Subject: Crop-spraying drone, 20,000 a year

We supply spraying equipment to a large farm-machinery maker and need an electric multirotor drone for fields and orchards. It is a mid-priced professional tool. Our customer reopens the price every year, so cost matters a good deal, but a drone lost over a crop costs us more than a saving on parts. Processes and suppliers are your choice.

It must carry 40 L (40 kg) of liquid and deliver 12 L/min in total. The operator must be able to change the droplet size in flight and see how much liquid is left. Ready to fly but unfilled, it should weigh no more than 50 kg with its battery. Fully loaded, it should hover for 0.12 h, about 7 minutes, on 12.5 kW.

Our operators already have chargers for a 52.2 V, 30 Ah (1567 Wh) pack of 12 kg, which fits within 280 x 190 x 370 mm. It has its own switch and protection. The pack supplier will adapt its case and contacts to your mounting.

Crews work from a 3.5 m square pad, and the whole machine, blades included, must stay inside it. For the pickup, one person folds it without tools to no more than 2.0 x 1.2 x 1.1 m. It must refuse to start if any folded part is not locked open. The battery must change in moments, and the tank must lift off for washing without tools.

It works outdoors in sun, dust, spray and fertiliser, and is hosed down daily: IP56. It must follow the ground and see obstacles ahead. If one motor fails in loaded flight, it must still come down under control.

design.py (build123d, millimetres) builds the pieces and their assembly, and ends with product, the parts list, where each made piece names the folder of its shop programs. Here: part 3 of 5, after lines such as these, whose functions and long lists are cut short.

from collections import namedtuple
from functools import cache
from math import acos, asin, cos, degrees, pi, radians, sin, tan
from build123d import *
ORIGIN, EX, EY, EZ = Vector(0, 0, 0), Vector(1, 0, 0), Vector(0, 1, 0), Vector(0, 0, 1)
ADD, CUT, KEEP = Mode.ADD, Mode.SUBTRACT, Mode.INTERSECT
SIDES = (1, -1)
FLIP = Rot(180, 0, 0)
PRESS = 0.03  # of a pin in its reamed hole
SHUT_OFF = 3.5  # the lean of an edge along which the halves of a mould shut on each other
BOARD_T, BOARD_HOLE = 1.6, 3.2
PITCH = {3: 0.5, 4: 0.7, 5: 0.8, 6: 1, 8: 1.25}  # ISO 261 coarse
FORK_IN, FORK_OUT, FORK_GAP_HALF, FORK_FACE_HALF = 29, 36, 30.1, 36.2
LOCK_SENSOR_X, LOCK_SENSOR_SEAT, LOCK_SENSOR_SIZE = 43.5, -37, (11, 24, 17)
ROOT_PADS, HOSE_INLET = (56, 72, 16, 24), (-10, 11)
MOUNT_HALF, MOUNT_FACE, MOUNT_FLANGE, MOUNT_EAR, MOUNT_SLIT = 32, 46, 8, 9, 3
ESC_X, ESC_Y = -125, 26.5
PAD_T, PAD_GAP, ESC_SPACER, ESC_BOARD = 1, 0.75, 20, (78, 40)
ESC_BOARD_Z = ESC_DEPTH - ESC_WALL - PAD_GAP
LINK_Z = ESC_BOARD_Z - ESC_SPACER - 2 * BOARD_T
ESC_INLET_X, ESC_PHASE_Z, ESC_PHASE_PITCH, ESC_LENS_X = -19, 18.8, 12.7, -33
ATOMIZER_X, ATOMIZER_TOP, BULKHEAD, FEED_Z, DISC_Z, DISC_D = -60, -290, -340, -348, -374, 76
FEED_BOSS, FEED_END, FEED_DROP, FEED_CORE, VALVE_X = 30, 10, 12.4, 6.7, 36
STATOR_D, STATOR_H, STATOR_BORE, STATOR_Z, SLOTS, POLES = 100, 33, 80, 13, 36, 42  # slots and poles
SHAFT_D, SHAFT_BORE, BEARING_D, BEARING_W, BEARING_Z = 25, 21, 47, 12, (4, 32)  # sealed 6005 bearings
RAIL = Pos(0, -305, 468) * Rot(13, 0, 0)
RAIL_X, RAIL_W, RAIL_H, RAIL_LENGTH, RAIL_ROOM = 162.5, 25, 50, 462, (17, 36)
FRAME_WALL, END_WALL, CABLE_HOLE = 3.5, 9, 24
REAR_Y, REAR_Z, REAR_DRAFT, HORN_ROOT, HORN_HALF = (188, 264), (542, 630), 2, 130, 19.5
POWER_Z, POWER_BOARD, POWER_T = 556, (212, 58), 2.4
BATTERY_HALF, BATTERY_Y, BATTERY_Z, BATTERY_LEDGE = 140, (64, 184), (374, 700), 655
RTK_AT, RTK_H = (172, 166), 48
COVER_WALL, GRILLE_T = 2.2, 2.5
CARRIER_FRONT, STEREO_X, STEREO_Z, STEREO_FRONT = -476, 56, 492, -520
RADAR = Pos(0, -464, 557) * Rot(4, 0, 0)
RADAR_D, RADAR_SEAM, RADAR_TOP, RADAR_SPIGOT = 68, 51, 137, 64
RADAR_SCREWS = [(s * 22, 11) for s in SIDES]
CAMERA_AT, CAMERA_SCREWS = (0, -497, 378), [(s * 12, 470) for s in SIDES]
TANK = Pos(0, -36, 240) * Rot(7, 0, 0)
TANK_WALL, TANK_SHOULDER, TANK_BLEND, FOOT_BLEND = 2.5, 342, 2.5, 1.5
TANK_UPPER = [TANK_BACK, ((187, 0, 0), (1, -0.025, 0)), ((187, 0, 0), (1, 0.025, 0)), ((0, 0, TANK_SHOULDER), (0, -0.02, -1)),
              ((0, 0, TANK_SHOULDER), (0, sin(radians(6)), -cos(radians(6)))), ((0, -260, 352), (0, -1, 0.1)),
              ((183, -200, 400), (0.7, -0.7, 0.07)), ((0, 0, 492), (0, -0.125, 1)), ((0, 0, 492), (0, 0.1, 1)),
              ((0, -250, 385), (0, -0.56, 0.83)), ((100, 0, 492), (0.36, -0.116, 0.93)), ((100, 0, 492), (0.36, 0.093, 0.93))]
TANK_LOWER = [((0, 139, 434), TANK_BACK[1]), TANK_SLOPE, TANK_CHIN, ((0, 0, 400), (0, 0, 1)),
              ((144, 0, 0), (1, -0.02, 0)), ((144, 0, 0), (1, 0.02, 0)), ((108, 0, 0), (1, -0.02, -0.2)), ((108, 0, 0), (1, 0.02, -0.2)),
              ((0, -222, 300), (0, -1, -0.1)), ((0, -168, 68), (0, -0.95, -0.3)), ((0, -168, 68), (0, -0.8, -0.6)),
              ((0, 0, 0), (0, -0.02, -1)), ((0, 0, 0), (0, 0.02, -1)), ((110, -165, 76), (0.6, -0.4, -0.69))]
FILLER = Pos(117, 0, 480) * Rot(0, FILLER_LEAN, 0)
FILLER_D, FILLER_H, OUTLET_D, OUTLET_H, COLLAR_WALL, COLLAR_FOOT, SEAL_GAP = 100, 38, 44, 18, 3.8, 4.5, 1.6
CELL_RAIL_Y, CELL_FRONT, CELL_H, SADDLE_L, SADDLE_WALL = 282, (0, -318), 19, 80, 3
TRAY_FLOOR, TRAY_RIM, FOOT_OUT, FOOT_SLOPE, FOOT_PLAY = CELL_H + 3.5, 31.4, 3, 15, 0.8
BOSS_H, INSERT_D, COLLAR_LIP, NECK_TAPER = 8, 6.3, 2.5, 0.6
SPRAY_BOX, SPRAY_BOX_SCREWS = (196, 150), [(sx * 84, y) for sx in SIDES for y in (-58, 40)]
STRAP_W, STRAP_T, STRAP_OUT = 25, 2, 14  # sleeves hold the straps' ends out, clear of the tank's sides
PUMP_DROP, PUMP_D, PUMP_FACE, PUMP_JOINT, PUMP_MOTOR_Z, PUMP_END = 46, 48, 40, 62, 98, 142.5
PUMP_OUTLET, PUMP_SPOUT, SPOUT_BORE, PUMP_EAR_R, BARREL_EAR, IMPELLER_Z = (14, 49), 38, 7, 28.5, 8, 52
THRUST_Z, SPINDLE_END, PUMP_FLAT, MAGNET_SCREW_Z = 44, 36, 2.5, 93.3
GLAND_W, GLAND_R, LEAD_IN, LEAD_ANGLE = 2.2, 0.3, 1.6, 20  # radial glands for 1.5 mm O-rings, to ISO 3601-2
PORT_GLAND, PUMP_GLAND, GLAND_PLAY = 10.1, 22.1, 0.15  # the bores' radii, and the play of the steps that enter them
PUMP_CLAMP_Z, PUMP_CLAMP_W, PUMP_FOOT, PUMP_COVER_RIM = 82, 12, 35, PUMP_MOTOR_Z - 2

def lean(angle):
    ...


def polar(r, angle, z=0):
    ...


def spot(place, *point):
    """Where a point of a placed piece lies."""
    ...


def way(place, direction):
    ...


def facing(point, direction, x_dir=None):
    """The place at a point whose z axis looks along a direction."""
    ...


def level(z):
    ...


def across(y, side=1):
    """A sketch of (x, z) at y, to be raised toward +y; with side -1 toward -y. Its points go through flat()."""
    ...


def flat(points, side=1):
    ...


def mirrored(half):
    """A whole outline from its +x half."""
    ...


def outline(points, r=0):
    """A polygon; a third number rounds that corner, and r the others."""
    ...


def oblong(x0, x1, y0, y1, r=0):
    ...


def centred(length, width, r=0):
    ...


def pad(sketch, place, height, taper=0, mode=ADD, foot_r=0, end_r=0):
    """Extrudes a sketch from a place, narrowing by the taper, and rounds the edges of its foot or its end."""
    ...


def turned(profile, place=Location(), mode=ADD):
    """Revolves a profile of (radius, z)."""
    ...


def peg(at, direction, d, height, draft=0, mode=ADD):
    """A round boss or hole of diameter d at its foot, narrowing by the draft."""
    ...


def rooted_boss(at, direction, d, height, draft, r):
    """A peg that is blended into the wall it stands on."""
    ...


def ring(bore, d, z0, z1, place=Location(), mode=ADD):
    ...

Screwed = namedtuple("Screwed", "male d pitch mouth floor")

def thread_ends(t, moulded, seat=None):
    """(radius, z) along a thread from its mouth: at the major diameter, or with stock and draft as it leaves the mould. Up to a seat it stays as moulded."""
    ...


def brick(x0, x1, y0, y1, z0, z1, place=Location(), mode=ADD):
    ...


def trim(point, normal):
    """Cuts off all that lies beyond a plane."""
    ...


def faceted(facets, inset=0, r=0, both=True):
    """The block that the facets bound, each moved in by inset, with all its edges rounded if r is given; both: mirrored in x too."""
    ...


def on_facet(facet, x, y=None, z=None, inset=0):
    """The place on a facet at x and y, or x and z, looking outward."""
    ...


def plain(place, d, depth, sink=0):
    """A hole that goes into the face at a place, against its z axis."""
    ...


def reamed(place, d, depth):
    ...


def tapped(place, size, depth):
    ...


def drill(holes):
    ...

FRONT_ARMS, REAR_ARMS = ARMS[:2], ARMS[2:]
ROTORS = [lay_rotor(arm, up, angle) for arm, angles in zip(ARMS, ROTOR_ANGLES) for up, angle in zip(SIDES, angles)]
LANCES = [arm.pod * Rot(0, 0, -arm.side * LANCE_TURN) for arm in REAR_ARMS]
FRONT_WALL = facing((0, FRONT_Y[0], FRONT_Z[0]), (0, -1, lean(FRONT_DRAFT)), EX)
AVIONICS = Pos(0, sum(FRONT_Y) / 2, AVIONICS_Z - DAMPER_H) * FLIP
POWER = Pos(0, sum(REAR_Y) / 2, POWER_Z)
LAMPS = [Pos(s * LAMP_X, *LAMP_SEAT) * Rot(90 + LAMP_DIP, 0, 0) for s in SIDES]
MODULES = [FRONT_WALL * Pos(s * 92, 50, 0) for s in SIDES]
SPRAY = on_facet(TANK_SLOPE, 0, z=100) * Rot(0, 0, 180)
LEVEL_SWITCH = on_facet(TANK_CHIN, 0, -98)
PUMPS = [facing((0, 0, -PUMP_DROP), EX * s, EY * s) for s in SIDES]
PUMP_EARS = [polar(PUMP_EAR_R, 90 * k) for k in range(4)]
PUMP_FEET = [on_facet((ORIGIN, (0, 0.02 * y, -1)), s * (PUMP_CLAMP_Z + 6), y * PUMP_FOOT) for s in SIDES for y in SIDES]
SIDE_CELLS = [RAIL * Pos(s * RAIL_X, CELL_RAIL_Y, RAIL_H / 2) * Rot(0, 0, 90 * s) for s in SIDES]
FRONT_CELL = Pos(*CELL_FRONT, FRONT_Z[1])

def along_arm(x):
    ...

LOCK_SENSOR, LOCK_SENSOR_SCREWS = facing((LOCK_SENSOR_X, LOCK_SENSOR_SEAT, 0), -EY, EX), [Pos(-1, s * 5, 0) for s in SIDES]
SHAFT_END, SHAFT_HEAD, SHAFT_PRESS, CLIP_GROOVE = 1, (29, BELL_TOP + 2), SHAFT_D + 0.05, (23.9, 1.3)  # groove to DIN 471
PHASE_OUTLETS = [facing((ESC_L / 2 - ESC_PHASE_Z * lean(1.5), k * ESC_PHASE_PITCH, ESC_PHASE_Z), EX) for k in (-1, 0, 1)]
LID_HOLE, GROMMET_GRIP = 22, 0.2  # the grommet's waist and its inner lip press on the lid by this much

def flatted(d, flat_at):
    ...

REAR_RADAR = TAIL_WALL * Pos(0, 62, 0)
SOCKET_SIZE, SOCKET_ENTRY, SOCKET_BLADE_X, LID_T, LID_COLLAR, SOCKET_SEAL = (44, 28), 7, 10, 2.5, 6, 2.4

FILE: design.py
RADAR_DECK = RADAR_SEAM
RADAR_DOME_SCREWS = [facing(polar(RADAR_D / 2 + 0.27, turn, RADAR_SEAM + 4.5), polar(1, turn)) for turn in (55, 125)]
RADAR_BASE_HOLES, RADAR_DOME_HOLES = [plain(place * level(-2), 2.3, 8) for place in RADAR_DOME_SCREWS], [plain(place, 3.2, 3) for place in RADAR_DOME_SCREWS]


def radar_base_moulding():
    r = RADAR_SPIGOT / 2 - 0.35
    with BuildPart() as base:
        turned([(37.4, 0), (40, 0), (39.98, 1.2), (RADAR_D / 2 + 1, RADAR_SEAM), (r, RADAR_SEAM, 0.4), (r - 0.1, RADAR_SEAM + 9), (r - 2, RADAR_SEAM + 9),
                (r - 2.3, RADAR_DECK, 0.7), (0, RADAR_DECK), (0, RADAR_DECK - 2.5), (32.7, RADAR_DECK - 2.5, 1.2)])
        for s in SIDES:  # finger flutes
            pad(oblong(0, 5, -4.5, 4.5, 1), Rot(0, 0, s * 48 - 90) * Pos(37.1, 0, 18) * Rot(0, -3, 0), 30, -1, CUT)
        for x, y in RADAR_SCREWS:  # wells down to the carrier
            rooted_boss((x, y, RADAR_DECK - 2.5), -EZ, 12, RADAR_DECK - 2.5, 1, 0.7)
            turned([(0, 2.5), (3.2, 2.5, 0.3), (4, RADAR_DECK), (0, RADAR_DECK)], Pos(x, y, 0), CUT)
            peg((x, y, 0), EZ, 3.4, 3, mode=CUT)
        for x, y, d in ((-9, -4, 3.4), (9, -4, 3.4), (0, 8, 7)):
            peg((x, y, RADAR_DECK), -EZ, d, 2.5, mode=CUT)
        for place in RADAR_DOME_SCREWS:
            pad(oblong(r - 6.2, r + 0.3, -2.9, 2.9, 1), facing((0, 0, RADAR_DECK), EZ, way(place, EZ)), RADAR_SEAM + 8.5 - RADAR_DECK, 0.6)
    return base.part


def make_radar_base():
    with BuildPart() as base:
        add(radar_base_moulding())
        drill(RADAR_BASE_HOLES)
    return base.part


def radar_dome_moulding():
    r = RADAR_SPIGOT / 2 + 0.1
    with BuildPart() as dome:
        turned([(r, RADAR_SEAM), (RADAR_D / 2 + 0.3, RADAR_SEAM), (RADAR_D / 2 - 1.2, RADAR_TOP, 7), (0, RADAR_TOP), (0, RADAR_TOP - 2),
                (r - 1.2, RADAR_TOP - 2, 5)])
    return dome.part


def make_radar_dome():
    with BuildPart() as dome:
        add(radar_dome_moulding())
        drill(RADAR_DOME_HOLES)
    return dome.part


CAMERA_BACK, CAMERA_SEAT = CARRIER_FRONT, CARRIER_FRONT - 2.5


def camera_bracket_body(inset):
    """Stem and motor pod, both open to the rear."""
    back, z = ((0, CAMERA_BACK + 20, 0), EY), CAMERA_AT[2]
    box = lambda x0, x1, z0, z1, *front: faceted([back, *front, ((x0, CAMERA_BACK, 0), (-1, -0.02, 0)), ((x1, CAMERA_BACK, 0), (1, -0.02, 0)),
                                                  ((0, CAMERA_BACK, z0), (0, -0.02, -1)), ((0, CAMERA_BACK, z1), (0, -0.02, 1))], inset, 3, both=False)
    with BuildPart() as body:
        add(box(-22, 22, z + 25, 477, ((0, -514, 462), (0, -1, -0.2)), ((0, -514, 462), (0, -1, 0.05))))
        add(box(-46, -17, z - 19, z + 34, ((0, -514, 0), -EY), ((0, -514, z + 10), (0, -1, 0.7)), ((0, -514, z - 9), (0, -1, -1))))
    return body.part


def tilt_shaft_slot():
    _, y, z = CAMERA_AT
    with BuildPart() as slot:
        pad(oblong(-23, -14, z - 6, z + 6), across(CAMERA_BACK, -1), CAMERA_BACK - y + 5, SHUT_OFF)
    return slot.part


def camera_bracket_moulding():
    z = CAMERA_AT[2]
    with BuildPart() as bracket:
        add(camera_bracket_body(0))
        with BuildPart(mode=CUT):
            add(camera_bracket_body(2))
            for sx, sz in CAMERA_SCREWS:
                pad(oblong(sx - 5.5, sx + 5.5, -sz - 14, 5.5 - sz, 4), across(-520), 50, 1, CUT)
        trim((0, CAMERA_BACK, 0), EY)
        pad(oblong(18.4, 21.6, z - 18, z + 27), across(CAMERA_BACK, -1), 25, 1)
        add(tilt_shaft_slot(), mode=CUT)
        for sx, sz in CAMERA_SCREWS:
            peg((sx, -520, sz), EY, 7.6, CAMERA_SEAT + 520, 1, CUT)
            peg((sx, CAMERA_SEAT, sz), EY, 3.4, 3, mode=CUT)
    return bracket.part


TILT_FACE = -46 + 0.02 * (CAMERA_BACK - CAMERA_AT[1])
TILT_SCREWS = [facing((TILT_FACE, CAMERA_AT[1], CAMERA_AT[2] + s * 7), (-1, -0.02, 0)) for s in SIDES]
CAMERA_BRACKET_HOLES = [plain(place, 3.4, 3) for place in TILT_SCREWS]


def make_camera_bracket():
    with BuildPart() as bracket:
        add(camera_bracket_moulding())
        drill(CAMERA_BRACKET_HOLES)
    return bracket.part


# ---------------------------------------------------------------- tank and pumps

TANK_DENTS = [  # stiffening recesses: a vee in front, and a panel on each side above and below the frame
    ([((0, -213, 300), (0, 1, 0.1)), ((30, -210, 215), (1, 0.9, -0.25)), ((0, -210, 160), (0, 0.9, -1)), ((0, -215, 300), (0, 0.9, 1)), ((0, -260, 0), -EY)])]
TANK_PANELS = [(137, -40, 150, 232), (181, -30, 374, 416)]  # floor, rear end, bottom, top


def tank_foot(side, inset):
    """Under each shoulder: it stands in the tray on that side's load cell."""
    cell, slope = TANK.inverse() * SIDE_CELLS[side < 0] * level(TRAY_FLOOR), -lean(FOOT_SLOPE)
    facets = [(ORIGIN, -EZ), (EZ * 30, EZ), (EY * 40, EY), ((-side * SADDLE_L / 2, -FOOT_OUT, 0), (side * 0.02, -1, slope)),
              *[(EX * (s * SADDLE_L / 2), (s, 0, slope)) for s in SIDES]]
    return cell * faceted(facets, inset, 5, both=False)


@cache
def tank_body(inset):
    with BuildPart() as tank:
        add(faceted(TANK_UPPER, inset, 16))
        add(faceted(TANK_LOWER, inset, 14))
        fillet(tank.edges(Select.NEW), TANK_BLEND + inset)
        for dent in TANK_DENTS:
            add(faceted(dent, -inset, 6), mode=CUT)
        for x, y, z0, z1 in TANK_PANELS:
            for s in SIDES:
                add(faceted([((s * x, y, 0), (-s, 0.02, 0)), ((s * x, y, 0), (-s, 1, 0)), ((s * x, y, z0), (-s, 0.15, -1)), ((s * x, y, z1), (-s, 0.05, 1)),
                             ((s * 230, 0, 0), EX * s), ((0, -300, 0), -EY)], -inset, 6, both=False), mode=CUT)
        for s in SIDES:
            add(tank_foot(s, inset))
            fillet(tank.edges(Select.NEW), FOOT_BLEND + inset)
        r = FILLER_D / 2 - COLLAR_WALL - inset
        turned([(0, -20), (r + (FILLER_H + 20) * lean(NECK_TAPER), -20), (r, FILLER_H + inset), (0, FILLER_H + inset)], FILLER)
        fillet(tank.edges(Select.NEW), TANK_BLEND + inset)
        r = OUTLET_D / 2 - COLLAR_WALL - inset
        turned([(0, inset - OUTLET_H), (r, inset - OUTLET_H, inset), (r + (OUTLET_H + 10) * lean(NECK_TAPER), 10), (0, 10)])
        fillet(tank.edges(Select.NEW), TANK_BLEND + inset)
    return tank.part


SPRAY_SCREWS = [SPRAY * Pos(x, y, 0) for x, y in SPRAY_BOX_SCREWS]
TANK_HOLES = [plain(level(-OUTLET_H) * FLIP, 25, 4), plain(LEVEL_SWITCH, 16, 4)]
TANK_BOSSES = [*PUMP_FEET, *SPRAY_SCREWS, on_facet(TANK_LOWER[10], 20, z=26)]


def make_tank():
    with BuildPart() as tank:
        add(tank_body(0))
        add(tank_body(TANK_WALL), mode=CUT)
        drill(TANK_HOLES)
    return tank.part


def make_tank_boss():
    with BuildPart() as boss:
        turned([(4.2, 0), (9, 0), (8.9, 2.5), (6.6, 2.5, 1), (6.4, BOSS_H), (INSERT_D / 2 - 0.05, BOSS_H), (INSERT_D / 2 + 0.01, 2), (4.1, 2)])
    return boss.part


def shoulder(cell, facet):
    """A facet of the tank's shoulder, in the axes of the load cell under it; it looks down."""
    own = cell.inverse() * TANK
    return Plane(on_facet((spot(own, facet[0]), way(own, Vector(facet[1]))), 0, 0))


FRONT_SHOULDER = shoulder(FRONT_CELL, TANK_UPPER[3])


def make_front_saddle():
    """Spreads a load cell's force along the tank's wall; the tank's weight keeps it seated."""
    top, width = FRONT_SHOULDER, 21
    with BuildPart() as saddle:
        pad(centred(SADDLE_L, width, 5), level(CELL_H), 30, -1)
        trim(top.origin, -top.z_dir)
        with BuildPart(mode=CUT) as pockets:
            for s in SIDES:
                pad(centred(SADDLE_L / 2 - 11, width - 2 * SADDLE_WALL + 1, 2), Pos(s * (SADDLE_L / 4 + 2.8), 0, CELL_H), 30, 1)
            trim(top.origin + top.z_dir * SADDLE_WALL, -top.z_dir)
            fillet([edge for roof in pockets.faces().sort_by(Axis.Z)[-2:] for edge in roof.edges()], SADDLE_WALL / 2)
        pad(centred(11.4, width - 2 * SADDLE_WALL, 2), level(CELL_H + SADDLE_WALL), 30, -1, CUT, foot_r=0.8)
        peg((0, 0, CELL_H), EZ, 5.5, SADDLE_WALL, mode=CUT)
    return saddle.part


def tray_room():
    with BuildPart() as room:
        pad(oblong(-SADDLE_L / 2 - FOOT_PLAY, SADDLE_L / 2 + FOOT_PLAY, -FOOT_OUT - FOOT_PLAY, 30, 2), level(TRAY_FLOOR), 12, -FOOT_SLOPE, foot_r=FOOT_BLEND)
        turned([(0, CELL_H), (2.75, CELL_H), (2.75, TRAY_FLOOR - 3.05), (5.8, TRAY_FLOOR), (6, TRAY_RIM), (0, TRAY_RIM)])
    return room.part

def make_side_saddle():
    """A tray whose rim holds the tank's foot fore, aft and outward; the foot keeps the tray from turning."""
    with BuildPart() as saddle:
        reach = FOOT_PLAY + SADDLE_WALL
        pad(oblong(-SADDLE_L / 2 - reach, SADDLE_L / 2 + reach, -FOOT_OUT - reach, 30, 4), level(CELL_H), TRAY_RIM - CELL_H, -FOOT_SLOPE)
        trim((0, 14, CELL_H), (0, 1, -lean(1)))
        add(tray_room(), mode=CUT)
    return saddle.part


CAP_RIM, CAP_SEAT, CAP_T, OUTLET_SEAT, SEAL_LAND = FILLER_H - 18, FILLER_H + COLLAR_LIP, 4, -OUTLET_H - COLLAR_LIP - 1.7, 1.2
FILLER_THREAD, CAP_THREAD = Screwed(True, FILLER_D, 3, FILLER_H, 15), Screwed(False, FILLER_D, 3, CAP_RIM, CAP_SEAT - SEAL_LAND)
OUTLET_THREAD, MANIFOLD_THREAD = Screwed(True, OUTLET_D, 2, -OUTLET_H - COLLAR_LIP, -6.5), Screwed(False, OUTLET_D, 2, -11, OUTLET_SEAT + SEAL_LAND)
CAP_GROOVE, SPIGOT_R, SPIGOT_END, SPIGOT_GROOVE = (44.2, 46.9), 20.3, -29.5, (37.6, -27.7, -25)


def collar_foot(t):
    return t.floor + COLLAR_FOOT * (1 if t.floor > t.mouth else -1)


def neck_collar(t, neck_end, lip, moulded):  # the necks' threads are on spin-welded collars
    """Drawn as welded: it is spun down the neck's taper, melting it, until its lip is welded to the neck's end too, and stopped at a set angle."""
    r, foot = t.d / 2 - COLLAR_WALL - PRESS, collar_foot(t)
    wide = r + abs(neck_end - foot) * lean(NECK_TAPER)
    with BuildPart() as collar:
        turned([*thread_ends(t, moulded), (t.d / 2 + 0.9, t.floor), (t.d / 2 + 1, foot), (wide + 0.6, foot), (wide, (3 * foot + t.floor) / 4), (r, neck_end), *lip])
    return collar.part


def make_filler_collar(moulded=False):
    return neck_collar(FILLER_THREAD, FILLER_H, [(41, FILLER_H), (41.1, CAP_SEAT), (47.7, CAP_SEAT), (47.8, FILLER_H)], moulded)


def make_outlet_collar(moulded=False):
    mouth = OUTLET_THREAD.mouth
    spigot = [(12.5, -OUTLET_H), (12.6, mouth), (16.5, mouth), (16.7, SPIGOT_END), (SPIGOT_R - 0.5, SPIGOT_END), (SPIGOT_R - 0.05, SPIGOT_END + 0.8), (SPIGOT_R + 0.04, mouth)]
    with BuildPart() as collar:
        add(neck_collar(OUTLET_THREAD, -OUTLET_H, spigot, moulded))
        if not moulded:
            ring(SPIGOT_GROOVE[0], OUTLET_D, *SPIGOT_GROOVE[1:], mode=CUT)
    return collar.part


def make_tank_cap(moulded=False):
    """It stops on the collar; its O-ring is stretched into a groove and stays with it."""
    r, (inner, outer) = FILLER_D / 2, CAP_GROOVE
    with BuildPart() as cap:
        turned([(r + 12, CAP_RIM), (r + 11.8, FILLER_H - 15), (r + 3.4, FILLER_H - 15), (r + 3, CAP_SEAT + CAP_T, 2), (6, CAP_SEAT + CAP_T),
                (6, CAP_SEAT + 1), (inner - 3, CAP_SEAT + 1), (inner - 2.5, CAP_SEAT), (inner, CAP_SEAT), (inner, CAP_SEAT + SEAL_GAP), (outer, CAP_SEAT + SEAL_GAP),
                (outer, CAP_SEAT), *thread_ends(CAP_THREAD, moulded, CAP_SEAT)[::-1]])
        for k in range(12):
            pad(oblong(r + 2, r + 11, -1.6, 1.6), Rot(0, 0, 30 * k) * level(FILLER_H - 15), 16, 2)
    return cap.part


PORT_END, PORT_BORE, DRAIN_D, DRAIN_Z, DRAIN_RIM, STRAINER_TOP = 36, 18, 48, -76, -68, SPIGOT_END - 4.2
DRAIN_THREAD, DRAIN_CAP_THREAD = Screwed(True, DRAIN_D, 2, DRAIN_Z, DRAIN_Z + 12), Screwed(False, DRAIN_D, 2, DRAIN_RIM, DRAIN_Z - SEAL_GAP + SEAL_LAND)


def gland_bore(pilot, r, mouth):
    """(radius, z) of a radial O-ring's bore, from its floor to the rounded lead-in at its mouth. The ring goes in with silicone grease."""
    floor = mouth - LEAD_IN - GLAND_W
    return [(pilot, floor), (r, floor, GLAND_R), (r, mouth - LEAD_IN, 1), (r + LEAD_IN * lean(LEAD_ANGLE), mouth)]


def gland_step(spigot, r, mouth):
    """(radius, z) of the step on a spigot that carries the ring past the lead-in, and keeps it there."""
    return [(spigot, mouth - LEAD_IN, GLAND_R), (r - GLAND_PLAY, mouth - LEAD_IN), (r, mouth, GLAND_R)]


PORT_CORE = [(0, 12), (PORT_BORE / 2 - 0.16, 12), *gland_bore(PORT_BORE / 2 + 0.1, PORT_GLAND, PORT_END), (15, PORT_END), (15, PORT_END + 40), (0, PORT_END + 40)]


def make_manifold(moulded=False):
    """Holds the strainer and feeds both pumps. It seals in a plain bore, so it is screwed home and turned back until its ports line up; the pumps then lock it."""
    r, top = OUTLET_D / 2, MANIFOLD_THREAD.mouth
    with BuildPart() as manifold:
        turned([(0, top), (r + 3, top), (r + 3.5, -PUMP_DROP), (r + 3.1, DRAIN_THREAD.floor), *thread_ends(DRAIN_THREAD, moulded)[::-1], (0, DRAIN_Z)])
        for pump in PUMPS:
            turned([(0, 0), (13, 0), (13, PORT_END), (0, PORT_END)], pump)
            turned(PORT_CORE, pump, CUT)
        turned([(0, top), *thread_ends(MANIFOLD_THREAD, moulded, OUTLET_SEAT), (SPIGOT_R + 0.14, OUTLET_SEAT - 1),
                (SPIGOT_R + 0.06, SPIGOT_END - 1.5), (11.5, SPIGOT_END - 1.5), (11.5, STRAINER_TOP + 1.5), (11.7, STRAINER_TOP - 3),
                (13.1, STRAINER_TOP - 3), (13.4, STRAINER_TOP), (20.05, STRAINER_TOP), (20.6, DRAIN_Z), (0, DRAIN_Z)], mode=CUT)
    return manifold.part


def make_drain_cap(moulded=False):
    r, seat = DRAIN_D / 2, DRAIN_Z - SEAL_GAP
    with BuildPart() as cap:
        turned([(r + 3, DRAIN_RIM), (r + 2.7, seat - 2.5, 2), (17.2, seat - 2.5, 1), (17, seat - 5.5), (13.8, seat - 5.5, 1), (13, seat - 17, 2), (0, seat - 17),
                (0, seat - 14.5), (10.6, seat - 14.5, 1.2), (11.3, seat - 3), (14.6, seat - 3), (14.9, seat), *thread_ends(DRAIN_CAP_THREAD, moulded, seat)[::-1]])
    return cap.part


def pump_ears(z, height, hole, direction=EZ):
    for p in PUMP_EARS:
        pad(oblong(PUMP_D / 2 - 2.5, PUMP_EAR_R + 4, -4, 4, 1.5), facing((0, 0, z), direction, p), height, 2)
        peg(p + EZ * z, direction, hole, height, 0.6, CUT)


def make_pump_housing_left():
    x, z = PUMP_OUTLET
    with BuildPart() as housing:
        turned([(0, 26), (PORT_BORE / 2 - 0.3, 26), *gland_step(PORT_BORE / 2 - 0.1, PORT_GLAND, PORT_END), (12, PORT_END), (12.2, PUMP_FACE, 1.5),
                (PUMP_D / 2 - 0.2, PUMP_FACE, 3), (PUMP_D / 2, z), (PUMP_D / 2 + 0.2, PUMP_JOINT), (0, PUMP_JOINT)])
        pump_ears(PUMP_JOINT, 3, 3.5, -EZ)
        peg((0, x, z), EX, 10.6, PUMP_SPOUT, 0.6)
        turned([(0, 25), (6.4, 25), (6.7, PUMP_FACE + 3, 1.5), (20.8, PUMP_FACE + 3, 1.5), *gland_bore(21.1, PUMP_GLAND, PUMP_JOINT), (0, PUMP_JOINT)], mode=CUT)
        peg((PUMP_SPOUT, x, z), -EX, SPOUT_BORE, PUMP_SPOUT, 0.6, CUT)
        pad(centred(15, 1.8), level(26), 14, 1)  # a bridge in the inlet carries the spindle and the impeller's thrust
        peg((0, 0, 26), EZ, 7.2, THRUST_Z - 26, 0.6)
        turned([(0, 26), (1, 26), (1.1, SPINDLE_END - 0.4), (2.03, SPINDLE_END - 0.4), (2.11, THRUST_Z), (0, THRUST_Z)], mode=CUT)
    return housing.part


def make_pump_housing_right():
    with BuildPart() as housing:
        mirror(make_pump_housing_left(), about=Plane.YZ)
    return housing.part


CUP_SPIGOT, CUP_END, BARREL_START, BARREL_FLOOR, BARREL_BORE, BARREL_DRAFT = PUMP_JOINT - 5.5, 84, PUMP_JOINT + 2.5, PUMP_MOTOR_Z - 2.5, (21.5, 21), 0.7


def make_pump_cup():
    """The wall between liquid and motor; the spindle stands in its bottom."""
    with BuildPart() as cup:
        turned([(19, CUP_SPIGOT), (20.8, CUP_SPIGOT, 0.5), *gland_step(20.9, PUMP_GLAND, PUMP_JOINT), (PUMP_D / 2 + 0.2, PUMP_JOINT), (PUMP_D / 2, BARREL_START),
                (13.8, BARREL_START, 1), (13.5, CUP_END, 2.3), (4, CUP_END, 0.8), (3.8, CUP_END + 3.5), (0, CUP_END + 3.5), (0, CUP_END + 2), (1.98, CUP_END + 2),
                (1.98, CUP_END - 4), (4, CUP_END - 4), (4.1, CUP_END - 1.6, 0.8), (12, CUP_END - 1.6, 0.8), (12.3, PUMP_JOINT, 2.5), (18.8, PUMP_JOINT, 1)])
        pump_ears(PUMP_JOINT, 2.5, 3.5)
    return cup.part


BUSH_D, BUSH_ENDS = 6, (THRUST_Z + 1.05, 79.6)
HUB_ENDS = (BUSH_ENDS[0] + 0.5, BUSH_ENDS[1] - 0.5)
IMPELLER_HOLES = [reamed(level(HUB_ENDS[0]) * FLIP, BUSH_D - 0.08, 37)]


def impeller_moulding():
    with BuildPart() as impeller:
        turned([(2.35, HUB_ENDS[0]), (4.6, HUB_ENDS[0]), (4.8, IMPELLER_Z), (19, IMPELLER_Z), (19, IMPELLER_Z + 2), (6.6, IMPELLER_Z + 2), (6.4, 64),
                (5, 64), (4.86, 78), (4.5, HUB_ENDS[1]), (2.7, HUB_ENDS[1])])
        for k in range(6):
            pad(oblong(7, 18.8, -0.9, 0.9), Rot(0, 0, 60 * k) * level(IMPELLER_Z) * FLIP, 8.4, 1.5)
            peg(polar(9, 60 * k + 30, IMPELLER_Z), EZ, 2.5, 2, mode=CUT)  # balances the thrust
    return impeller.part


def make_impeller():
    with BuildPart() as impeller:
        add(impeller_moulding())
        drill(IMPELLER_HOLES)
    return impeller.part


def barrel_r(z):
    return PUMP_D / 2 - (z - BARREL_START) * lean(BARREL_DRAFT)


def barrel_window():
    """A drain, and the way to the magnet's set screw."""
    with BuildPart() as window:
        pad(centred(7, 8), Pos(0, -23, PUMP_MOTOR_Z) * FLIP, 8, SHUT_OFF)
    return window.part


def make_pump_barrel():
    with BuildPart() as barrel:
        turned([(BARREL_BORE[0], BARREL_START), (PUMP_D / 2, BARREL_START), (barrel_r(PUMP_MOTOR_Z), PUMP_MOTOR_Z), (7, PUMP_MOTOR_Z), (7, BARREL_FLOOR),
                (BARREL_BORE[1], BARREL_FLOOR, 1.2)])
        pump_ears(BARREL_START, BARREL_EAR, 2.5)
        for s in SIDES:
            peg((s * 14, 0, PUMP_MOTOR_Z), -EZ, 3.4, 2.5, mode=CUT)
        add(barrel_window(), mode=CUT)
    return barrel.part


PUMP_MOTOR_END = PUMP_END - 2.5


def make_pump_cover():
    """Screwed flat onto the motor's end with heat paste, it is the motor's sink."""
    with BuildPart() as cover:
        turned([(24, PUMP_COVER_RIM), (26.4, PUMP_COVER_RIM), (25.8, PUMP_END - 16), (20, PUMP_END, 3), (1.7, PUMP_END), (1.7, PUMP_MOTOR_END),
                (18.4, PUMP_MOTOR_END), (23.4, PUMP_END - 16.5)])
        peg((11, 0, PUMP_MOTOR_END), EZ, 6, 3, mode=CUT)
    return cover.part


PUMP_FOOT_Y, PUMP_FOOT_T = PUMP_DROP - BOSS_H, 4
PUMP_PINCH = facing((5, -31.5, PUMP_CLAMP_Z + 6), EX)
PUMP_BRACKET_HOLES = [*[plain(PUMPS[0].inverse() * foot * level(BOSS_H + PUMP_FOOT_T), 4.5, 5) for foot in PUMP_FEET[:2]],
                      plain(PUMP_PINCH, 3.2, 4.5), plain(PUMP_PINCH * level(-5), 2.4, 8)]


def pump_bracket_moulding():
    base = level(PUMP_CLAMP_Z)
    with BuildPart() as bracket:
        peg((0, 0, PUMP_CLAMP_Z), EZ, PUMP_D + 7, PUMP_CLAMP_W, 1)
        seat = [(x, PUMP_FOOT_Y + 0.02 * abs(x) + 0.03) for x in (PUMP_FOOT + 7, 0, -PUMP_FOOT - 7)]
        pad(outline([*seat, *[(x, y - PUMP_FOOT_T - 0.1) for x, y in reversed(seat)]]), base, PUMP_CLAMP_W, 0.5)
        for s in SIDES:
            pad(outline([(s * 19, 15), (s * 22, 13), (s * 29, PUMP_FOOT_Y - 2), (s * 25.5, PUMP_FOOT_Y - 2)]), base, PUMP_CLAMP_W, 1)
        pad(oblong(-7.05, 5.05, -37, -25), base, PUMP_CLAMP_W, 0.5)
        peg((0, 0, PUMP_CLAMP_Z), EZ, 2 * barrel_r(PUMP_CLAMP_Z), PUMP_CLAMP_W, BARREL_DRAFT, CUT)
        pad(oblong(-1, 1, -40, -20), base, PUMP_CLAMP_W, 0.5, CUT)
    return bracket.part


def make_pump_bracket():
    with BuildPart() as bracket:
        add(pump_bracket_moulding())
        drill(PUMP_BRACKET_HOLES)
    return bracket.part


SPRAY_RIM = 1.5  # clear of the tank: it stands on the bosses
SPRAY_ROOF = ((0, 0, 31), (0, 0.2, 1))


def spray_cover_body(inset):
    w, h = SPRAY_BOX
    return faceted([SPRAY_ROOF, ((0, 0, -30), -EZ), ((w / 2, 0, 0), (1, 0, 0.1)), ((0, h / 2, 0), (0, 1, 0.1)), ((0, -h / 2, 0), (0, -1, 0.1))], inset, 6)


METER = on_facet(SPRAY_ROOF, 0, -38, inset=COVER_WALL)
SPRAY_MODULE = on_facet(SPRAY_ROOF, 0, 28, inset=COVER_WALL)


def spray_cover_notches():
    """Hoses and pump leads come in below, and leave at the sides."""
    with BuildPart() as notches:
        pad(oblong(-66, 66, -90, -60, 3), level(0), 32, 3)
        pad(oblong(-120, 120, -48, -24, 3), level(0), 28, 3)
    return notches.part


def make_spray_cover():
    with BuildPart() as cover:
        add(spray_cover_body(0))
        with BuildPart(mode=CUT):
            add(spray_cover_body(COVER_WALL))
            for x, y in SPRAY_BOX_SCREWS:
                peg((x, y, 60), -EZ, 15.4, 60 - BOSS_H, 1, CUT)
        trim((0, 0, SPRAY_RIM), -EZ)
        for x, y in SPRAY_BOX_SCREWS:
            peg((x, y, 60), -EZ, 11.4, 60 - BOSS_H - 2.5, 1, CUT)
            peg((x, y, BOSS_H), EZ, 4.5, 6, mode=CUT)
        for unit in (METER, SPRAY_MODULE):
            for s in SIDES:
                peg(spot(unit, s * 30, 0, 1) - EZ * 4, EZ, 5, 8, mode=CUT)
        add(spray_cover_notches(), mode=CUT)
    return cover.part


# ---------------------------------------------------------------- standard parts and bought units

HEADS = {"ISO4762": {3: (5.5, 3), 4: (7, 4), 5: (8.5, 5), 6: (10, 6)},
         "ISO7380": {3: (5.7, 1.65), 4: (7.6, 2.2), 5: (9.5, 2.75), 6: (10.5, 3.3), 8: (14, 4.4)},
         "TAPPING": {2.9: (5.5, 2.4)}, "ISO10642": {4: (8.96, 0), 5: (11.2, 0)}}


def make_screw(standard, d, length):
    across_head, high = HEADS[standard][d]
    r, rim = d / 2, across_head / 2
    head = {"ISO4762": [(r, 0), (rim, 0), (rim, 0.9 * high), (0.9 * rim, high)], "ISO10642": [(r, r - rim), (rim, 0)]}.get(
        standard, [(r, 0), (rim, 0), (rim, 0.25 * high), (0.8 * rim, 0.7 * high), (0.5 * rim, high)])
    with BuildPart() as screw:
        turned([(0, -length), (0.8 * r, -length), (r, 0.2 * r - length), *head, (0, high)])
        with BuildSketch(Plane.XY.offset(high)):
            RegularPolygon(0.38 * d, 6)
        extrude(amount=-0.4 * d, mode=CUT)
    return screw.part


def make_set_screw(d, length):
    with BuildPart() as screw:
        turned([(0, -length), (0.38 * d, -length), (d / 2, 0.12 * d - length), (d / 2, 0), (0, 0)])
        with BuildSketch():
            RegularPolygon(d / 4, 6, major_radius=False)
        extrude(amount=-0.45 * d, mode=CUT)
    return screw.part


def make_lock_nut(d):
    flats, body, high = {4: (7, 3.2, 5), 5: (8, 4.7, 6.2)}[d]
    with BuildPart() as nut:
        with BuildSketch():
            RegularPolygon(flats / 2, 6, major_radius=False)
        extrude(amount=body)
        peg((0, 0, body), EZ, flats - 0.5, high - body, 15)
        Hole(d / 2)
    return nut.part


def make_ring(bore, d, z0, z1):
    with BuildPart() as part:
        ring(bore, d, z0, z1)
    return part.part


def make_pin(d, length):
    with BuildPart() as pin:
        ring(0, d, 0, length)
        chamfer(pin.edges().filter_by(GeomType.CIRCLE), d / 10)
    return pin.part


def make_o_ring(bore, cord):
    with BuildPart() as seal:
        Torus((bore + cord) / 2, cord / 2)
    return seal.part


def make_round(profile, *holes):
    with BuildPart() as unit:
        turned(profile)
        drill(holes)
    return unit.part


def make_grommet(hole, bore, wall, out=1.5, lip=1.2):
    """It sits in a wall that lies under z = 0."""
    r, lip = hole / 2, hole / 2 + min(lip, hole / 10)
    return make_round([(bore / 2, -wall - 1.5), (r, -wall - 1.5), (lip, -wall - 0.7), (lip, -wall), (r, -wall), (r, 0), (lip, 0), (lip, out), (bore / 2, out)])


def make_controller_grommet():
    """Its nose stands in the arm's port, shields the leads from the edge and keys the controllers."""
    with BuildPart() as grommet:
        add(make_grommet(LID_HOLE + 2 * GROMMET_GRIP, 0, 1 - GROMMET_GRIP, 6, lip=1))
        for terminal, d, *_ in LEADS:
            x, y = ESC_INLETS[terminal]
            peg((x - ESC_INLET_X, y, -3), EZ, d, 12, mode=CUT)
    return grommet.part


def make_hinge_grommet(side_lead):
    """Seals the frame, and grips the leads so that folding draws on their coil in the arm."""
    with BuildPart() as grommet:
        add(make_grommet(CABLE_HOLE, 0, END_WALL, lip=0.8))
        for u, v, d in [*[(s * LANE, v, d) for s in SIDES for _, d, _, v in LEADS], (-SIDE_LANE, 0, side_lead)]:
            peg((u, v, 2), -EZ, d, END_WALL + 4, mode=CUT)
    return grommet.part


def plug_face(margin=0):
    """A motor plug's outline; its round end is the key."""
    x, y = PLUG_SIZE[0] / 2 + margin, PLUG_SIZE[1] / 2 + margin
    return outline(mirrored([(x, -y, 3 + margin), (x, y, 5 + margin)]))


def make_motor_plug():
    with BuildPart() as plug:
        pad(plug_face(), level(PLUG_SEAT), PLUG_TOP - PLUG_SEAT)
    return plug.part


def make_motor_socket(back=0):
    with BuildPart() as socket:
        pad(plug_face(1.5), level(-back), back + PLUG_SEAT + 12)
        add(make_motor_plug(), mode=CUT)
    return socket.part


def make_phase_plug():
    return make_round([(0, BULLET[0]), (4, BULLET[0]), (4, BULLET[1]), (2.75, BULLET[1]), (2.75, BULLET[1] + 10, 1), (0, BULLET[1] + 10)])


def make_phase_socket():
    return make_round([(0, BULLET[1] + 11), (2.75, BULLET[1] + 11), (2.75, BULLET[1]), (4, BULLET[1]), (4, BULLET[2]), (0, BULLET[2])])


def make_link_post():
    """It stands on the bridge's board; its tail is soldered through the capacitor board."""
    tip = ESC_SPACER + BOARD_T + 0.8
    return make_round([(0, 0), (3, 0), (3, ESC_SPACER), (1.5, ESC_SPACER), (1.5, tip - 0.4), (1.1, tip), (0, tip)])


def make_stud_post(d, height, stud):
    """An M3 stud below, an M3 thread above."""
    return make_round([(0, -stud), (1.5, -stud), (1.5, 0), (d / 2, 0), (d / 2, height), (0, height)], post_hole(height))


def post_hole(height):
    return tapped(level(height), 3, 5.3)._replace(depth=5.5)


def make_lock_sensor():
    with BuildPart() as sensor:
        add(make_block(*LOCK_SENSOR_SIZE))
        for screw in LOCK_SENSOR_SCREWS:
            turned([(0, 0), (1.7, 0), (1.7, 3), (3.1, 3), (3.1, LOCK_SENSOR_SIZE[2]), (0, LOCK_SENSOR_SIZE[2])], screw, CUT)
    return sensor.part


def make_hose_union():
    with BuildPart() as union:
        ring(0, 13, 0, 26)
        for z in (0, 16):
            with BuildSketch(Plane.XY.offset(z)):
                RegularPolygon(8.3, 8)
            extrude(amount=10)
        ring(0, 10.06, 0, 26, mode=CUT)
    return union.part


def make_tank_strap():
    """Drawn with its play of 3 over the tank; z up from the screws at its ends."""
    x, t, top = RAIL_X + RAIL_W / 2 + STRAP_OUT, STRAP_T, 202.5
    under = mirrored([(x, -12), (x, 169), (101, top)])
    over = mirrored([(x + t, -12), (x + t, 169 + 0.7 * t), (101 + 0.2 * t, top + t)])
    with BuildPart() as strap:
        pad(outline(flat([*over, *under[::-1]])), across(-STRAP_W / 2), STRAP_W)
        pad(centred(60, 32, 4), level(top), 10)  # buckle
        ring(0, 4.5, -200, 200, along_arm(0), CUT)
    return strap.part


def make_circlip():
    with BuildPart() as clip:
        ring(CLIP_GROOVE[0], 29.5, BEARING_Z[0] - 1.2, BEARING_Z[0])
        brick(10, 20, -1.5, 1.5, 0, 5, mode=CUT)
    return clip.part


def make_block(length, width, height, r=2, *holes):
    with BuildPart() as unit:
        pad(centred(length, width, r), level(0), height)
        drill(holes)
    return unit.part


def make_eared_case(length, width, height, screw_x, screw_y=0, fins=0):
    """A sealed module with two ears, 4 thick."""
    with BuildPart() as unit:
        pad(centred(length, width, 3), level(0), height)
        pad(centred(2 * screw_x + 11, 12, 3), Pos(0, screw_y, 0), 4)
        for k in range(fins):
            pad(centred(1.6, width - 6), Pos(5 * (k - (fins - 1) / 2), 0, height), 5)
        for s in SIDES:
            peg((s * screw_x, screw_y, 0), EZ, 4.5, 4, mode=CUT)
    return unit.part


CELL_HOLES = [tapped(level(CELL_H), 5, 9)]


def make_load_cell():
    with BuildPart() as cell:
        add(make_eared_case(32, 22, 16, 22))
        ring(0, 18, 16, CELL_H)
        drill(CELL_HOLES)
    return cell.part


def make_battery_socket():
    height = BATTERY_LEDGE + SOCKET_ENTRY - POWER_Z - POWER_T
    with BuildPart() as socket:
        add(make_block(*SOCKET_SIZE, height, 3))
        for s in SIDES:
            pad(centred(3, 16), Pos(s * SOCKET_BLADE_X, 0, height), 10)
    return socket.part


def small_motor(d, z0, z1, shaft_bore, *holes):
    with BuildPart() as motor:
        ring(0, d, z0, z1)
        ring(0, *shaft_bore, mode=CUT)
        drill(holes)
    return motor.part


UNIT_HOLES = [tapped(Pos(s * 30, 0, 0) * FLIP, 4, 9) for s in SIDES]
ATOMIZER_MOTOR_HOLES = [tapped(Pos(0, s * 11, BULKHEAD) * FLIP, 3, 6.5) for s in SIDES]
ATOMIZER_SHAFT_HOLES = [tapped(level(DISC_Z + 3) * FLIP, 3, 6)]
PUMP_MOTOR_HOLES = [*[tapped(Pos(s * 14, 0, PUMP_MOTOR_Z) * FLIP, 3, 6.5) for s in SIDES], tapped(level(PUMP_MOTOR_END), 3, 6.5)]
MAGNET_SCREW = facing((0, -PUMP_FLAT - 4, MAGNET_SCREW_Z), -EY)
DRIVE_MAGNET_HOLES = [tapped(MAGNET_SCREW, 3, 4.5)._replace(depth=5)]
RADAR_MOTOR_HOLES = [tapped(Pos(s * 9, -4, RADAR_DECK) * FLIP, 3, 6.5) for s in SIDES]
TILT_MOTOR_HOLES = [tapped(place * level(-2), 3, 7) for place in TILT_SCREWS]


def make_atomizer_shaft():
    with BuildPart() as shaft:
        pad(flatted(5, 2), level(DISC_Z + 3), 15)
        ring(0, 5, DISC_Z + 18, BULKHEAD + 30)
        drill(ATOMIZER_SHAFT_HOLES)
    return shaft.part


def make_pump_shaft():
    with BuildPart() as shaft:
        pad(flatted(6, PUMP_FLAT), level(88.5) * Rot(0, 0, -90), 8)
        ring(0, 6, 96.5, 130)
    return shaft.part


def make_drive_magnet():
    with BuildPart() as magnet:
        turned([(14.5, 66), (19, 66), (19, 91), (6.5, 91), (6.5, 96.5), (0, 96.5), (0, 88.5), (14.5, 88.5)])
        ring(0, 6.02, 88, 97, mode=CUT)
        drill(DRIVE_MAGNET_HOLES)
    return magnet.part


def make_radar_antenna():
    with BuildPart() as antenna:
        ring(0, 8, RADAR_DECK + 3, RADAR_DECK + 19)
        ring(0, 42, RADAR_DECK + 18.2, RADAR_DECK + 22)
        brick(-26, 26, -6, 6, RADAR_DECK + 22, RADAR_TOP - 8)
    return antenna.part


def make_tilt_motor():
    axis = facing((0, *CAMERA_AT[1:]), EX)
    with BuildPart() as motor:
        ring(0, 24, -46, -21, axis)
        trim(spot(TILT_SCREWS[0], 0, 0, -2), way(TILT_SCREWS[0], EZ))
        ring(0, 8.1, -34, -21, axis, CUT)
        drill(TILT_MOTOR_HOLES)
    return motor.part


def make_camera():
    with BuildPart() as camera:
        pad(centred(31, 28, 5), across(14, -1), 31)
        pad(centred(26, 23, 4), across(-17), 1, mode=CUT)
        turned([(0, 15), (9, 15), (9, 17.5), (7, 17.5), (6.5, 16.6), (0, 17.6)], facing(ORIGIN, -EY))
        peg(ORIGIN, -EX, 8, 33.9)
    return camera.part


STEREO_HOLES = [tapped(facing((s * 22, CARRIER_FRONT, STEREO_Z), EY), 3, 6) for s in SIDES]


def make_stereo_cameras():
    with BuildPart() as unit:
        pad(oblong(-66, 66, STEREO_Z - 10, STEREO_Z + 10, 9), across(CARRIER_FRONT, -1), 12)
        for s in SIDES:
            turned([(0, 0), (8, 0), (8, 42), (6, 42), (5.5, 41), (0, 42)], facing((s * STEREO_X, CARRIER_FRONT, STEREO_Z), -EY))
        drill(STEREO_HOLES)
    return unit.part


# ---------------------------------------------------------------- terminals and cable ways

ESC_BOARD_PLACE = level(ESC_BOARD_Z) * FLIP
ESC_INLETS = {"plus": (ESC_INLET_X, -4.5), "minus": (ESC_INLET_X, 4.5), "bus": (ESC_INLET_X + 6.5, 0)}  # through the lid and the capacitor board
ESC_PADS, LEAD_HOLE, BUS_HOLE, BULLET = {"bus": (-13, 0), "phases": (17.7, 0)}, 4.2, 5, (6, 18, 40)
PLUG_SIZE, PLUG_SEAT, PLUG_TOP, PLUG_BACK = (11, 22), 4, 30, 14
POWER_COLUMNS, POWER_ROWS = (81, 66, 51, 36), {"plus": -6, "minus": 8, "bus": 1}  # front upper, front lower, rear upper, rear lower
POWER_PLUGS = {"trunk": (0, -21.5), "left signals": (27, 21.5), "right signals": (-27, 21.5), "radar": (0, 22), "lock": (13, 22), "atomizer": (97.5, 0)}
AVIONICS_PLUGS = {"trunk": (70, 7), "left signals": (70, -7), "tank": (-70, 7), "right signals": (-70, -7), "radar": (0, 22), "stereo": (-13, 22), "camera": (13, 22),
                  "right cell": (6, -22), "front cell": (19, -22), "left cell": (32, -22),
                  **{f"{hand} {unit}": (s * x, 22) for s, hand in zip(SIDES, ("left", "right")) for unit, x in (("lamp", 24.5), ("lock", 34.5), ("radio", 46.5))}}
LEADS = (("plus", 5, "red silicone", 5.4), ("minus", 5, "black silicone", -5.4), ("bus", 4, "black rubber", 0))  # terminal, d, jacket, lane
LANE, SIDE_LANE = 3.2, 8.5
COIL_START, COIL_R, COIL_STEP, COIL_CORNERS = 130, 21, 30, 9  # two loose turns in each arm give 80 of slack; folding takes 50
PHASE_D = 4.5
TANK_PLUG = facing((-82, -300, 358), (-1, 0.1, 0.15))
BELLY_OUTLET, BELLY_HOLE = (-52, -354), 18
NOSE_PLUGS = [facing((rotor.arm.side * 106, -367, 446 + 13 * rotor.up), EX * -rotor.arm.side, EY) for rotor in ROTORS[:4]]  # these free the front arms
METER_PORTS = TANK * SPRAY * METER * Rot(0, 180, 0) * level(15)
PUMP_UNIONS = [TANK * facing((s * PUMP_OUTLET[1], PUMP_SPOUT - 12, PUMP_OUTLET[0] - PUMP_DROP), EY) for s in SIDES]
TANK_UNIONS = [METER_PORTS * facing((s * 98, 0, 0), EX * s) for s in SIDES]  # they hang on their hoses; with the plug, these free the tank


def cable(d, finish, corners):
    """A cable along straight runs between (body, point) corners, each bent at 3.3 diameters where there is room."""
    points = [Vector(p) for _, p in corners]
    runs = [b - a for a, b in zip(points, points[1:])]
    reach = [0, *[max(3.3 * d * lean(a.get_angle(b) / 2), 3) for a, b in zip(runs, runs[1:])], 0]
    room = [min(1, 0.95 * run.length / (a + b or 1)) for run, a, b in zip(runs, reach, reach[1:])]
    through = [(corners[0][0], points[0], runs[0])]
    for k in range(1, len(points) - 1):
        t = reach[k] * min(room[k - 1], room[k])
        through += [(corners[k][0], points[k] + run.normalized() * t * s, run) for s, run in ((-1, runs[k - 1]), (1, runs[k]))]
    through.append((corners[-1][0], points[-1], runs[-1]))
    return {"d": d, "finish": finish, "through": [[body, list(p), list(run.normalized())] for body, p, run in through]}


def via(body, place, *points):
    return [(body, spot(place, *p)) for p in points]


def fixed(*points, place=Location()):
    return via("frame", place, *points)


def from_power_board(x, y, side, u, v, plug=0):
    behind_plugs = [(side * 95, y, 50 + v)] * (y > POWER_ROWS["minus"])
    return fixed((x, y, POWER_T + plug), (x, y, 50 + v), *behind_plugs, place=POWER) + fixed((side * 130 + u, 211 + side * u, 596 + v))


def through_side_tube(side, u, v, start=RAIL_LENGTH + 24):
    return fixed((side * RAIL_X + u, start, v), (side * RAIL_X + u, -6, v), place=RAIL)


def through_hinge(arm, u, v):
    return fixed((-41 if arm.front else -56, u, v), (-22, u, v), place=arm.upright) + via(f"{arm.name} arm", arm.upright, (40, u, v))


def slack_coil(arm, start):
    return via(f"{arm.name} arm", arm.upright * along_arm(COIL_START), *[tuple(polar(COIL_R, start + 90 * k, COIL_STEP * k)) for k in range(COIL_CORNERS)])


def to_avionics(plug):
    x, y = AVIONICS_PLUGS[plug]
    return fixed((x, y, 34), (x, y, BOARD_T), place=AVIONICS)


def rotor_cables(k, rotor):
    arm, board, made = rotor.arm, rotor.controller * ESC_BOARD_PLACE, []
    body, s, u = f"{arm.name} arm", arm.side, LANE * rotor.up
    for terminal, d, jacket, v in LEADS:
        x, y = ESC_INLETS[terminal]
        start = from_power_board(s * POWER_COLUMNS[k // 4 * 2 + k % 2], POWER_ROWS[terminal], s, u, v, PLUG_TOP)
        if arm.front:
            plug_x, plug_y, z = NOSE_PLUGS[k].position + EZ * v
            made.append(cable(d, jacket, start + through_side_tube(s, u, v) + fixed((s * 149, plug_y, z), (plug_x + s * PLUG_BACK, plug_y, z))))
            start = fixed((plug_x - s * PLUG_TOP, plug_y, z), (s * 56, plug_y, z), (s * 56, -332, z), (s * 135, -334 + u, 461 + v))
        end = via(body, rotor.controller, (x, y, 3 - ESC_Y), (x, y, LINK_Z + BOARD_T))
        if terminal == "bus":
            end += via(body, board, (*ESC_PADS["bus"], BOARD_T))
        made.append(cable(d, jacket, start + through_hinge(arm, u, v) + slack_coil(arm, 90 - rotor.up * (90 - 9 * v)) + end))
    half = rotor.motor * level(-MOUNT_FACE)
    for phase, outlet in zip((1, 0, -1), PHASE_OUTLETS):
        y, bullet = phase * ESC_PHASE_PITCH, rotor.controller * outlet
        made += [cable(PHASE_D, "black silicone", via(body, board, (ESC_PADS["phases"][0], y, 3.8)) + via(body, bullet, (0, 0, -16), (0, 0, BULLET[0]))),
                 cable(PHASE_D, "black silicone", via(body, bullet, (0, 0, BULLET[2])) + via(body, half, (-5 * phase, 46.5, y), (-5 * phase, 46.5, MOUNT_FACE + STATOR_Z - 4.5)))]
    return made


HOSE_GROMMETS = [arm.hinge * facing((*HOSE_INLET, arm.side * (FORK_OUT + 0.35)), EZ * arm.side) for arm in REAR_ARMS]


def arm_cables(arm):
    s, body, hand = arm.side, f"{arm.name} arm", "left" if arm.side > 0 else "right"
    sensor = fixed((LOCK_SENSOR_X - LOCK_SENSOR_SIZE[0] / 2, -38.3, 0), (33, -37.4, 0), (22, -37.4, 0), (10, -54, 0), place=arm.hinge)
    if arm.front:
        wall = lambda dx, dz: fixed((s * 72 + dx, 20 + dz, 22), (s * 72 + dx, 20 + dz, -24), place=FRONT_WALL)
        return [cable(2.5, "black rubber", sensor + fixed((s * 150, -425, 444)) + wall(3, -3) + to_avionics(f"{hand} lock")),
                cable(2.5, "copper", fixed((s * 10, 0, 0), (s * 10, 0, -46), place=MODULES[s < 0]) + through_hinge(arm, -SIDE_LANE * s, 0) + slack_coil(arm, -90)
                      + via(body, arm.pod, (-160, 0, -14), (0, 0, -12), (0, 0, -170)))]
    lance = LANCES[s < 0]
    hose = [*fixed((s * 60, 0, 0), (s * 158, 0, 0), place=METER_PORTS), *fixed((s * 158, 30, 440), (s * 192, 50, 500), (s * 222, 128, 535)),
            *fixed((*HOSE_INLET, s * 72), (*HOSE_INLET, s * 15), place=arm.hinge), *via(body, arm.hinge, (10, HOSE_INLET[1], -s * 5), (100, HOSE_INLET[1], 0), (COIL_START + 20, 0, 0)),
            *via(body, arm.pod, (-360, 0, 0), (-200, 0, 15), (0, 0, 15)),
            *via(body, lance, (2, 0, -42), (2, 0, -170), (-2, 0, -218), (-27, 0, -262), *[(ATOMIZER_X + VALVE_X, 0, z) for z in (-315, -335)])]
    return [cable(2.5, "black rubber", sensor + fixed((s * 150, 274, 574)) + fixed((s * 74, -10, 18), (s * 74, -10, -16), place=REAR_RADAR)
                  + fixed(*[(s * POWER_PLUGS["lock"][0], POWER_PLUGS["lock"][1], z) for z in (36, POWER_T)], place=POWER)),
            cable(4, "black rubber", from_power_board(s * POWER_PLUGS["atomizer"][0], 0, s, 0, -10) + through_hinge(arm, -SIDE_LANE * s, 0) + slack_coil(arm, -90)
                  + via(body, arm.pod, (-160, 0, -12), (-5, 0, -8)) + via(body, lance, (-5, 0, -42), (-5, 0, -220), (-31, 0, -258), (-50, 0, -278), (-50, 0, ATOMIZER_TOP + 8))),
            cable(10, "#e8c9a0 plastic", hose),
            cable(10, "black rubber", fixed((s * PUMP_OUTLET[1], PUMP_SPOUT, PUMP_OUTLET[0] - PUMP_DROP), (s * PUMP_OUTLET[1], 78, PUMP_OUTLET[0] - PUMP_DROP), place=TANK)
                  + fixed((-s * PUMP_OUTLET[1], -18, -15), place=TANK * SPRAY * METER))]

def body_cables():
    inward = lambda side, v: fixed((side * 150, -345, 464 + v), (side * 100, -351, 464))
    nose = lambda plug, dx: fixed((dx, 54, 24), (dx, 54, -15), place=FRONT_WALL) + to_avionics(plug)[1:]
    module = TANK * SPRAY * SPRAY_MODULE
    camera = lambda dz: fixed((-30, -497, 390), (-30, -497, 406.7), (-10, -497, 407), (0, -497, 440), (0, -497, 471 + dz), (0, -455, 471 + dz))
    video = lambda side: fixed((side * 2, 60, 24), (side * 2, 60, -8), (side * 30, 50, -24), place=FRONT_WALL) + fixed((side * 7, 0, -24), (side * 7, 0, 0), place=MODULES[side < 0])
    made = [*[cable(6, "black rubber", from_power_board(*POWER_PLUGS[plug], s, u, -12) + through_side_tube(s, u, -13) + inward(s, -12) + to_avionics(plug))
              for plug, s, u in (("trunk", 1, -3.5), ("left signals", 1, 3.5), ("right signals", -1, 0))],
            cable(2, "black rubber", camera(2) + video(1)),
            cable(2, "black rubber", fixed((-3, CARRIER_FRONT, STEREO_Z), (-3, CARRIER_FRONT + 20, STEREO_Z)) + video(-1)),
            cable(4, "black rubber", fixed((0, -26, 0), (0, -26, -14), place=REAR_RADAR) + fixed((*POWER_PLUGS["radar"], POWER_T), place=POWER)),
            cable(4, "black rubber", fixed((0, 8, RADAR_DECK), (0, 8, 30), (0, 12, 10), (0, 12, -70), place=RADAR) + nose("radar", 0)),
            cable(4, "black rubber", fixed((0, CARRIER_FRONT, STEREO_Z), (0, CARRIER_FRONT + 20, STEREO_Z)) + nose("stereo", -5)),
            cable(3, "black rubber", camera(-1) + nose("camera", 5)),
            cable(5, "black rubber", to_avionics("tank")[::-1] + fixed((*BELLY_OUTLET, 430), (*BELLY_OUTLET, 372)) + fixed((0, 0, -24), (0, 0, 72), place=TANK_PLUG)
                  + fixed((-152, -150, 380)) + fixed((135, -28, 8), (70, -28, 8), place=TANK * SPRAY) + fixed((50, -22, -12), place=module)),
            cable(3, "black rubber", fixed((0, 18, -14), place=TANK * SPRAY * METER) + fixed((0, -22, -14), place=module)),
            cable(3, "black rubber", fixed((0, 0, 14), (0, 0, 28), place=TANK * LEVEL_SWITCH) + fixed((-34, -50, -12), (-34, 66, -12), place=TANK)
                  + fixed((20, -70, 5), (20, -10, 5), place=TANK * SPRAY) + fixed((20, -22, -14), place=module))]
    for s, hand, lamp, pump in zip(SIDES, ("left", "right"), LAMPS, PUMPS):
        made += [cable(3, "black rubber", fixed((0, 12, 8), (0, 12, -16), place=lamp) + fixed((s * 120, -440, 446))
                       + fixed((s * 69, 20, 24), (s * 69, 20, -24), place=FRONT_WALL) + to_avionics(f"{hand} lamp")),
                 cable(2, "black rubber", fixed((4, 12, 8), (4, 12, 3), (4, -12, 3), (4, -12, 8), place=lamp)),
                 cable(2.5, "copper", fixed((s * RTK_AT[0], RTK_AT[1], REAR_Z[1] + 40), (s * RTK_AT[0], RTK_AT[1], 596)) + through_side_tube(s, 4 * s, 12, RAIL_LENGTH + 6)
                       + inward(s, 8)[:1] + fixed((s * 10, 0, -40), (s * 10, 0, 0), place=MODULES[s < 0] * Pos(0, 2, 0))),
                 cable(3, "black rubber", fixed((s * RAIL_X, CELL_RAIL_Y, RAIL_H / 2), place=RAIL) + through_side_tube(s, 0, 11, CELL_RAIL_Y) + inward(s, 4) + to_avionics(f"{hand} cell")),
                 cable(3, "black rubber", fixed((s * 7, 3, 0), (s * 7, 3, -42), place=MODULES[s < 0]) + to_avionics(f"{hand} radio")),
                 cable(4, "black rubber", fixed((s * 11, 0, PUMP_MOTOR_END), (s * 11, 0, PUMP_END + 15), (s * 45, 0, PUMP_END + 15), (s * 60, 20, 62), place=TANK * pump)
                       + fixed((-s * 58, -78, 5), (-s * 58, -10, 5), place=TANK * SPRAY) + fixed((-s * 40, -22, -14), place=module))]
    return made + [cable(3, "black rubber", fixed((0, -3, 0), (0, -3, -48), place=FRONT_CELL) + to_avionics("front cell"))]


# ---------------------------------------------------------------- assembly

def put(piece, places=(Location(),), within=(Location(),)):
    """Copies of a piece: at each place within, on each of the places."""
    return [place * inner * piece for place in places for inner in within]


def of(name, unit=0, each=1):
    """The names of the copies that belong to one arm, rotor or pump."""
    return [f"{name}-{unit * each + k + 1}" for k in range(each)]


def all_of(unit, *names):
    return [copy for name in names for copy in (of(name, unit) if isinstance(name, str) else of(name[0], unit, name[1]))]


def step(copies, place=Location(), direction=EZ, travel=40):
    return {"put": copies, "from": list(way(place, direction).normalized()), "travel": travel}


def one_by_one(copies, places, travel=30):
    return [step([copy], place, travel=travel) for copy, place in zip(copies, places)]


def aside(name, first, steps, place, direction=EZ, travel=80):
    """Builds a group on its first piece, then puts it in."""
    return [{"group": name, "steps": [{"put": first}, *steps]}, step([f"@{name}"], place, direction, travel)]


def thread(male, d, pitch, start, end):
    return {"male": male, "d": d, "pitch": pitch, "from": list(Vector(start)), "to": list(Vector(end))}


def axial_thread(male, d, pitch, z0, z1):
    return thread(male, d, pitch, EZ * z0, EZ * z1)


def threads_of(holes):
    return [thread(False, h.tap, PITCH.get(h.tap, 1), h.at, h.at + h.along * h.tap_depth) for h in holes if h.tap]


def hinge(name, on, place, **more):
    return {"name": name, "type": "hinge", "on": on, "moves": name, "at": list(place.position), "axis": list(way(place, EZ)), **more}


def blades_of(k, name="Blade"):
    hand = ROTORS[k].hand
    return of(f"{name} {'CCW' if hand > 0 else 'CW'}", sum(r.hand == hand for r in ROTORS[:k]), 2)


def light_of(k):
    return of("Arm light red" if k < 4 else "Arm light green", k % 4)


def tube_of(a):
    return [("Arm tube front left-1", "Arm tube front right-1", "Arm tube rear-1", "Arm tube rear-2")[a]]


MOTOR_FIXED = ("Motor base", "Motor stator", ("Motor winding", 2), ("Bearing outer ring", 2), ("Motor screw", 4))
MOTOR_TURNING = ("Motor bell", "Magnet ring", "Rotor shaft", ("Bearing inner ring", 2), "Circlip", "Motor fan", ("Fan screw", 2),
                 ("Blade bush", 2), ("Blade washer", 4), "Blade clamp", ("Blade bolt", 2))
CONTROLLER = ("Controller case", "Thermal pad", "Controller board", ("Link post", 2), ("Board spacer", 4), "Capacitor board", ("Controller board screw", 4),
              "Controller lid", "Controller grommet", ("Phase grommet", 3), ("Phase plug", 3), ("Phase socket", 3))
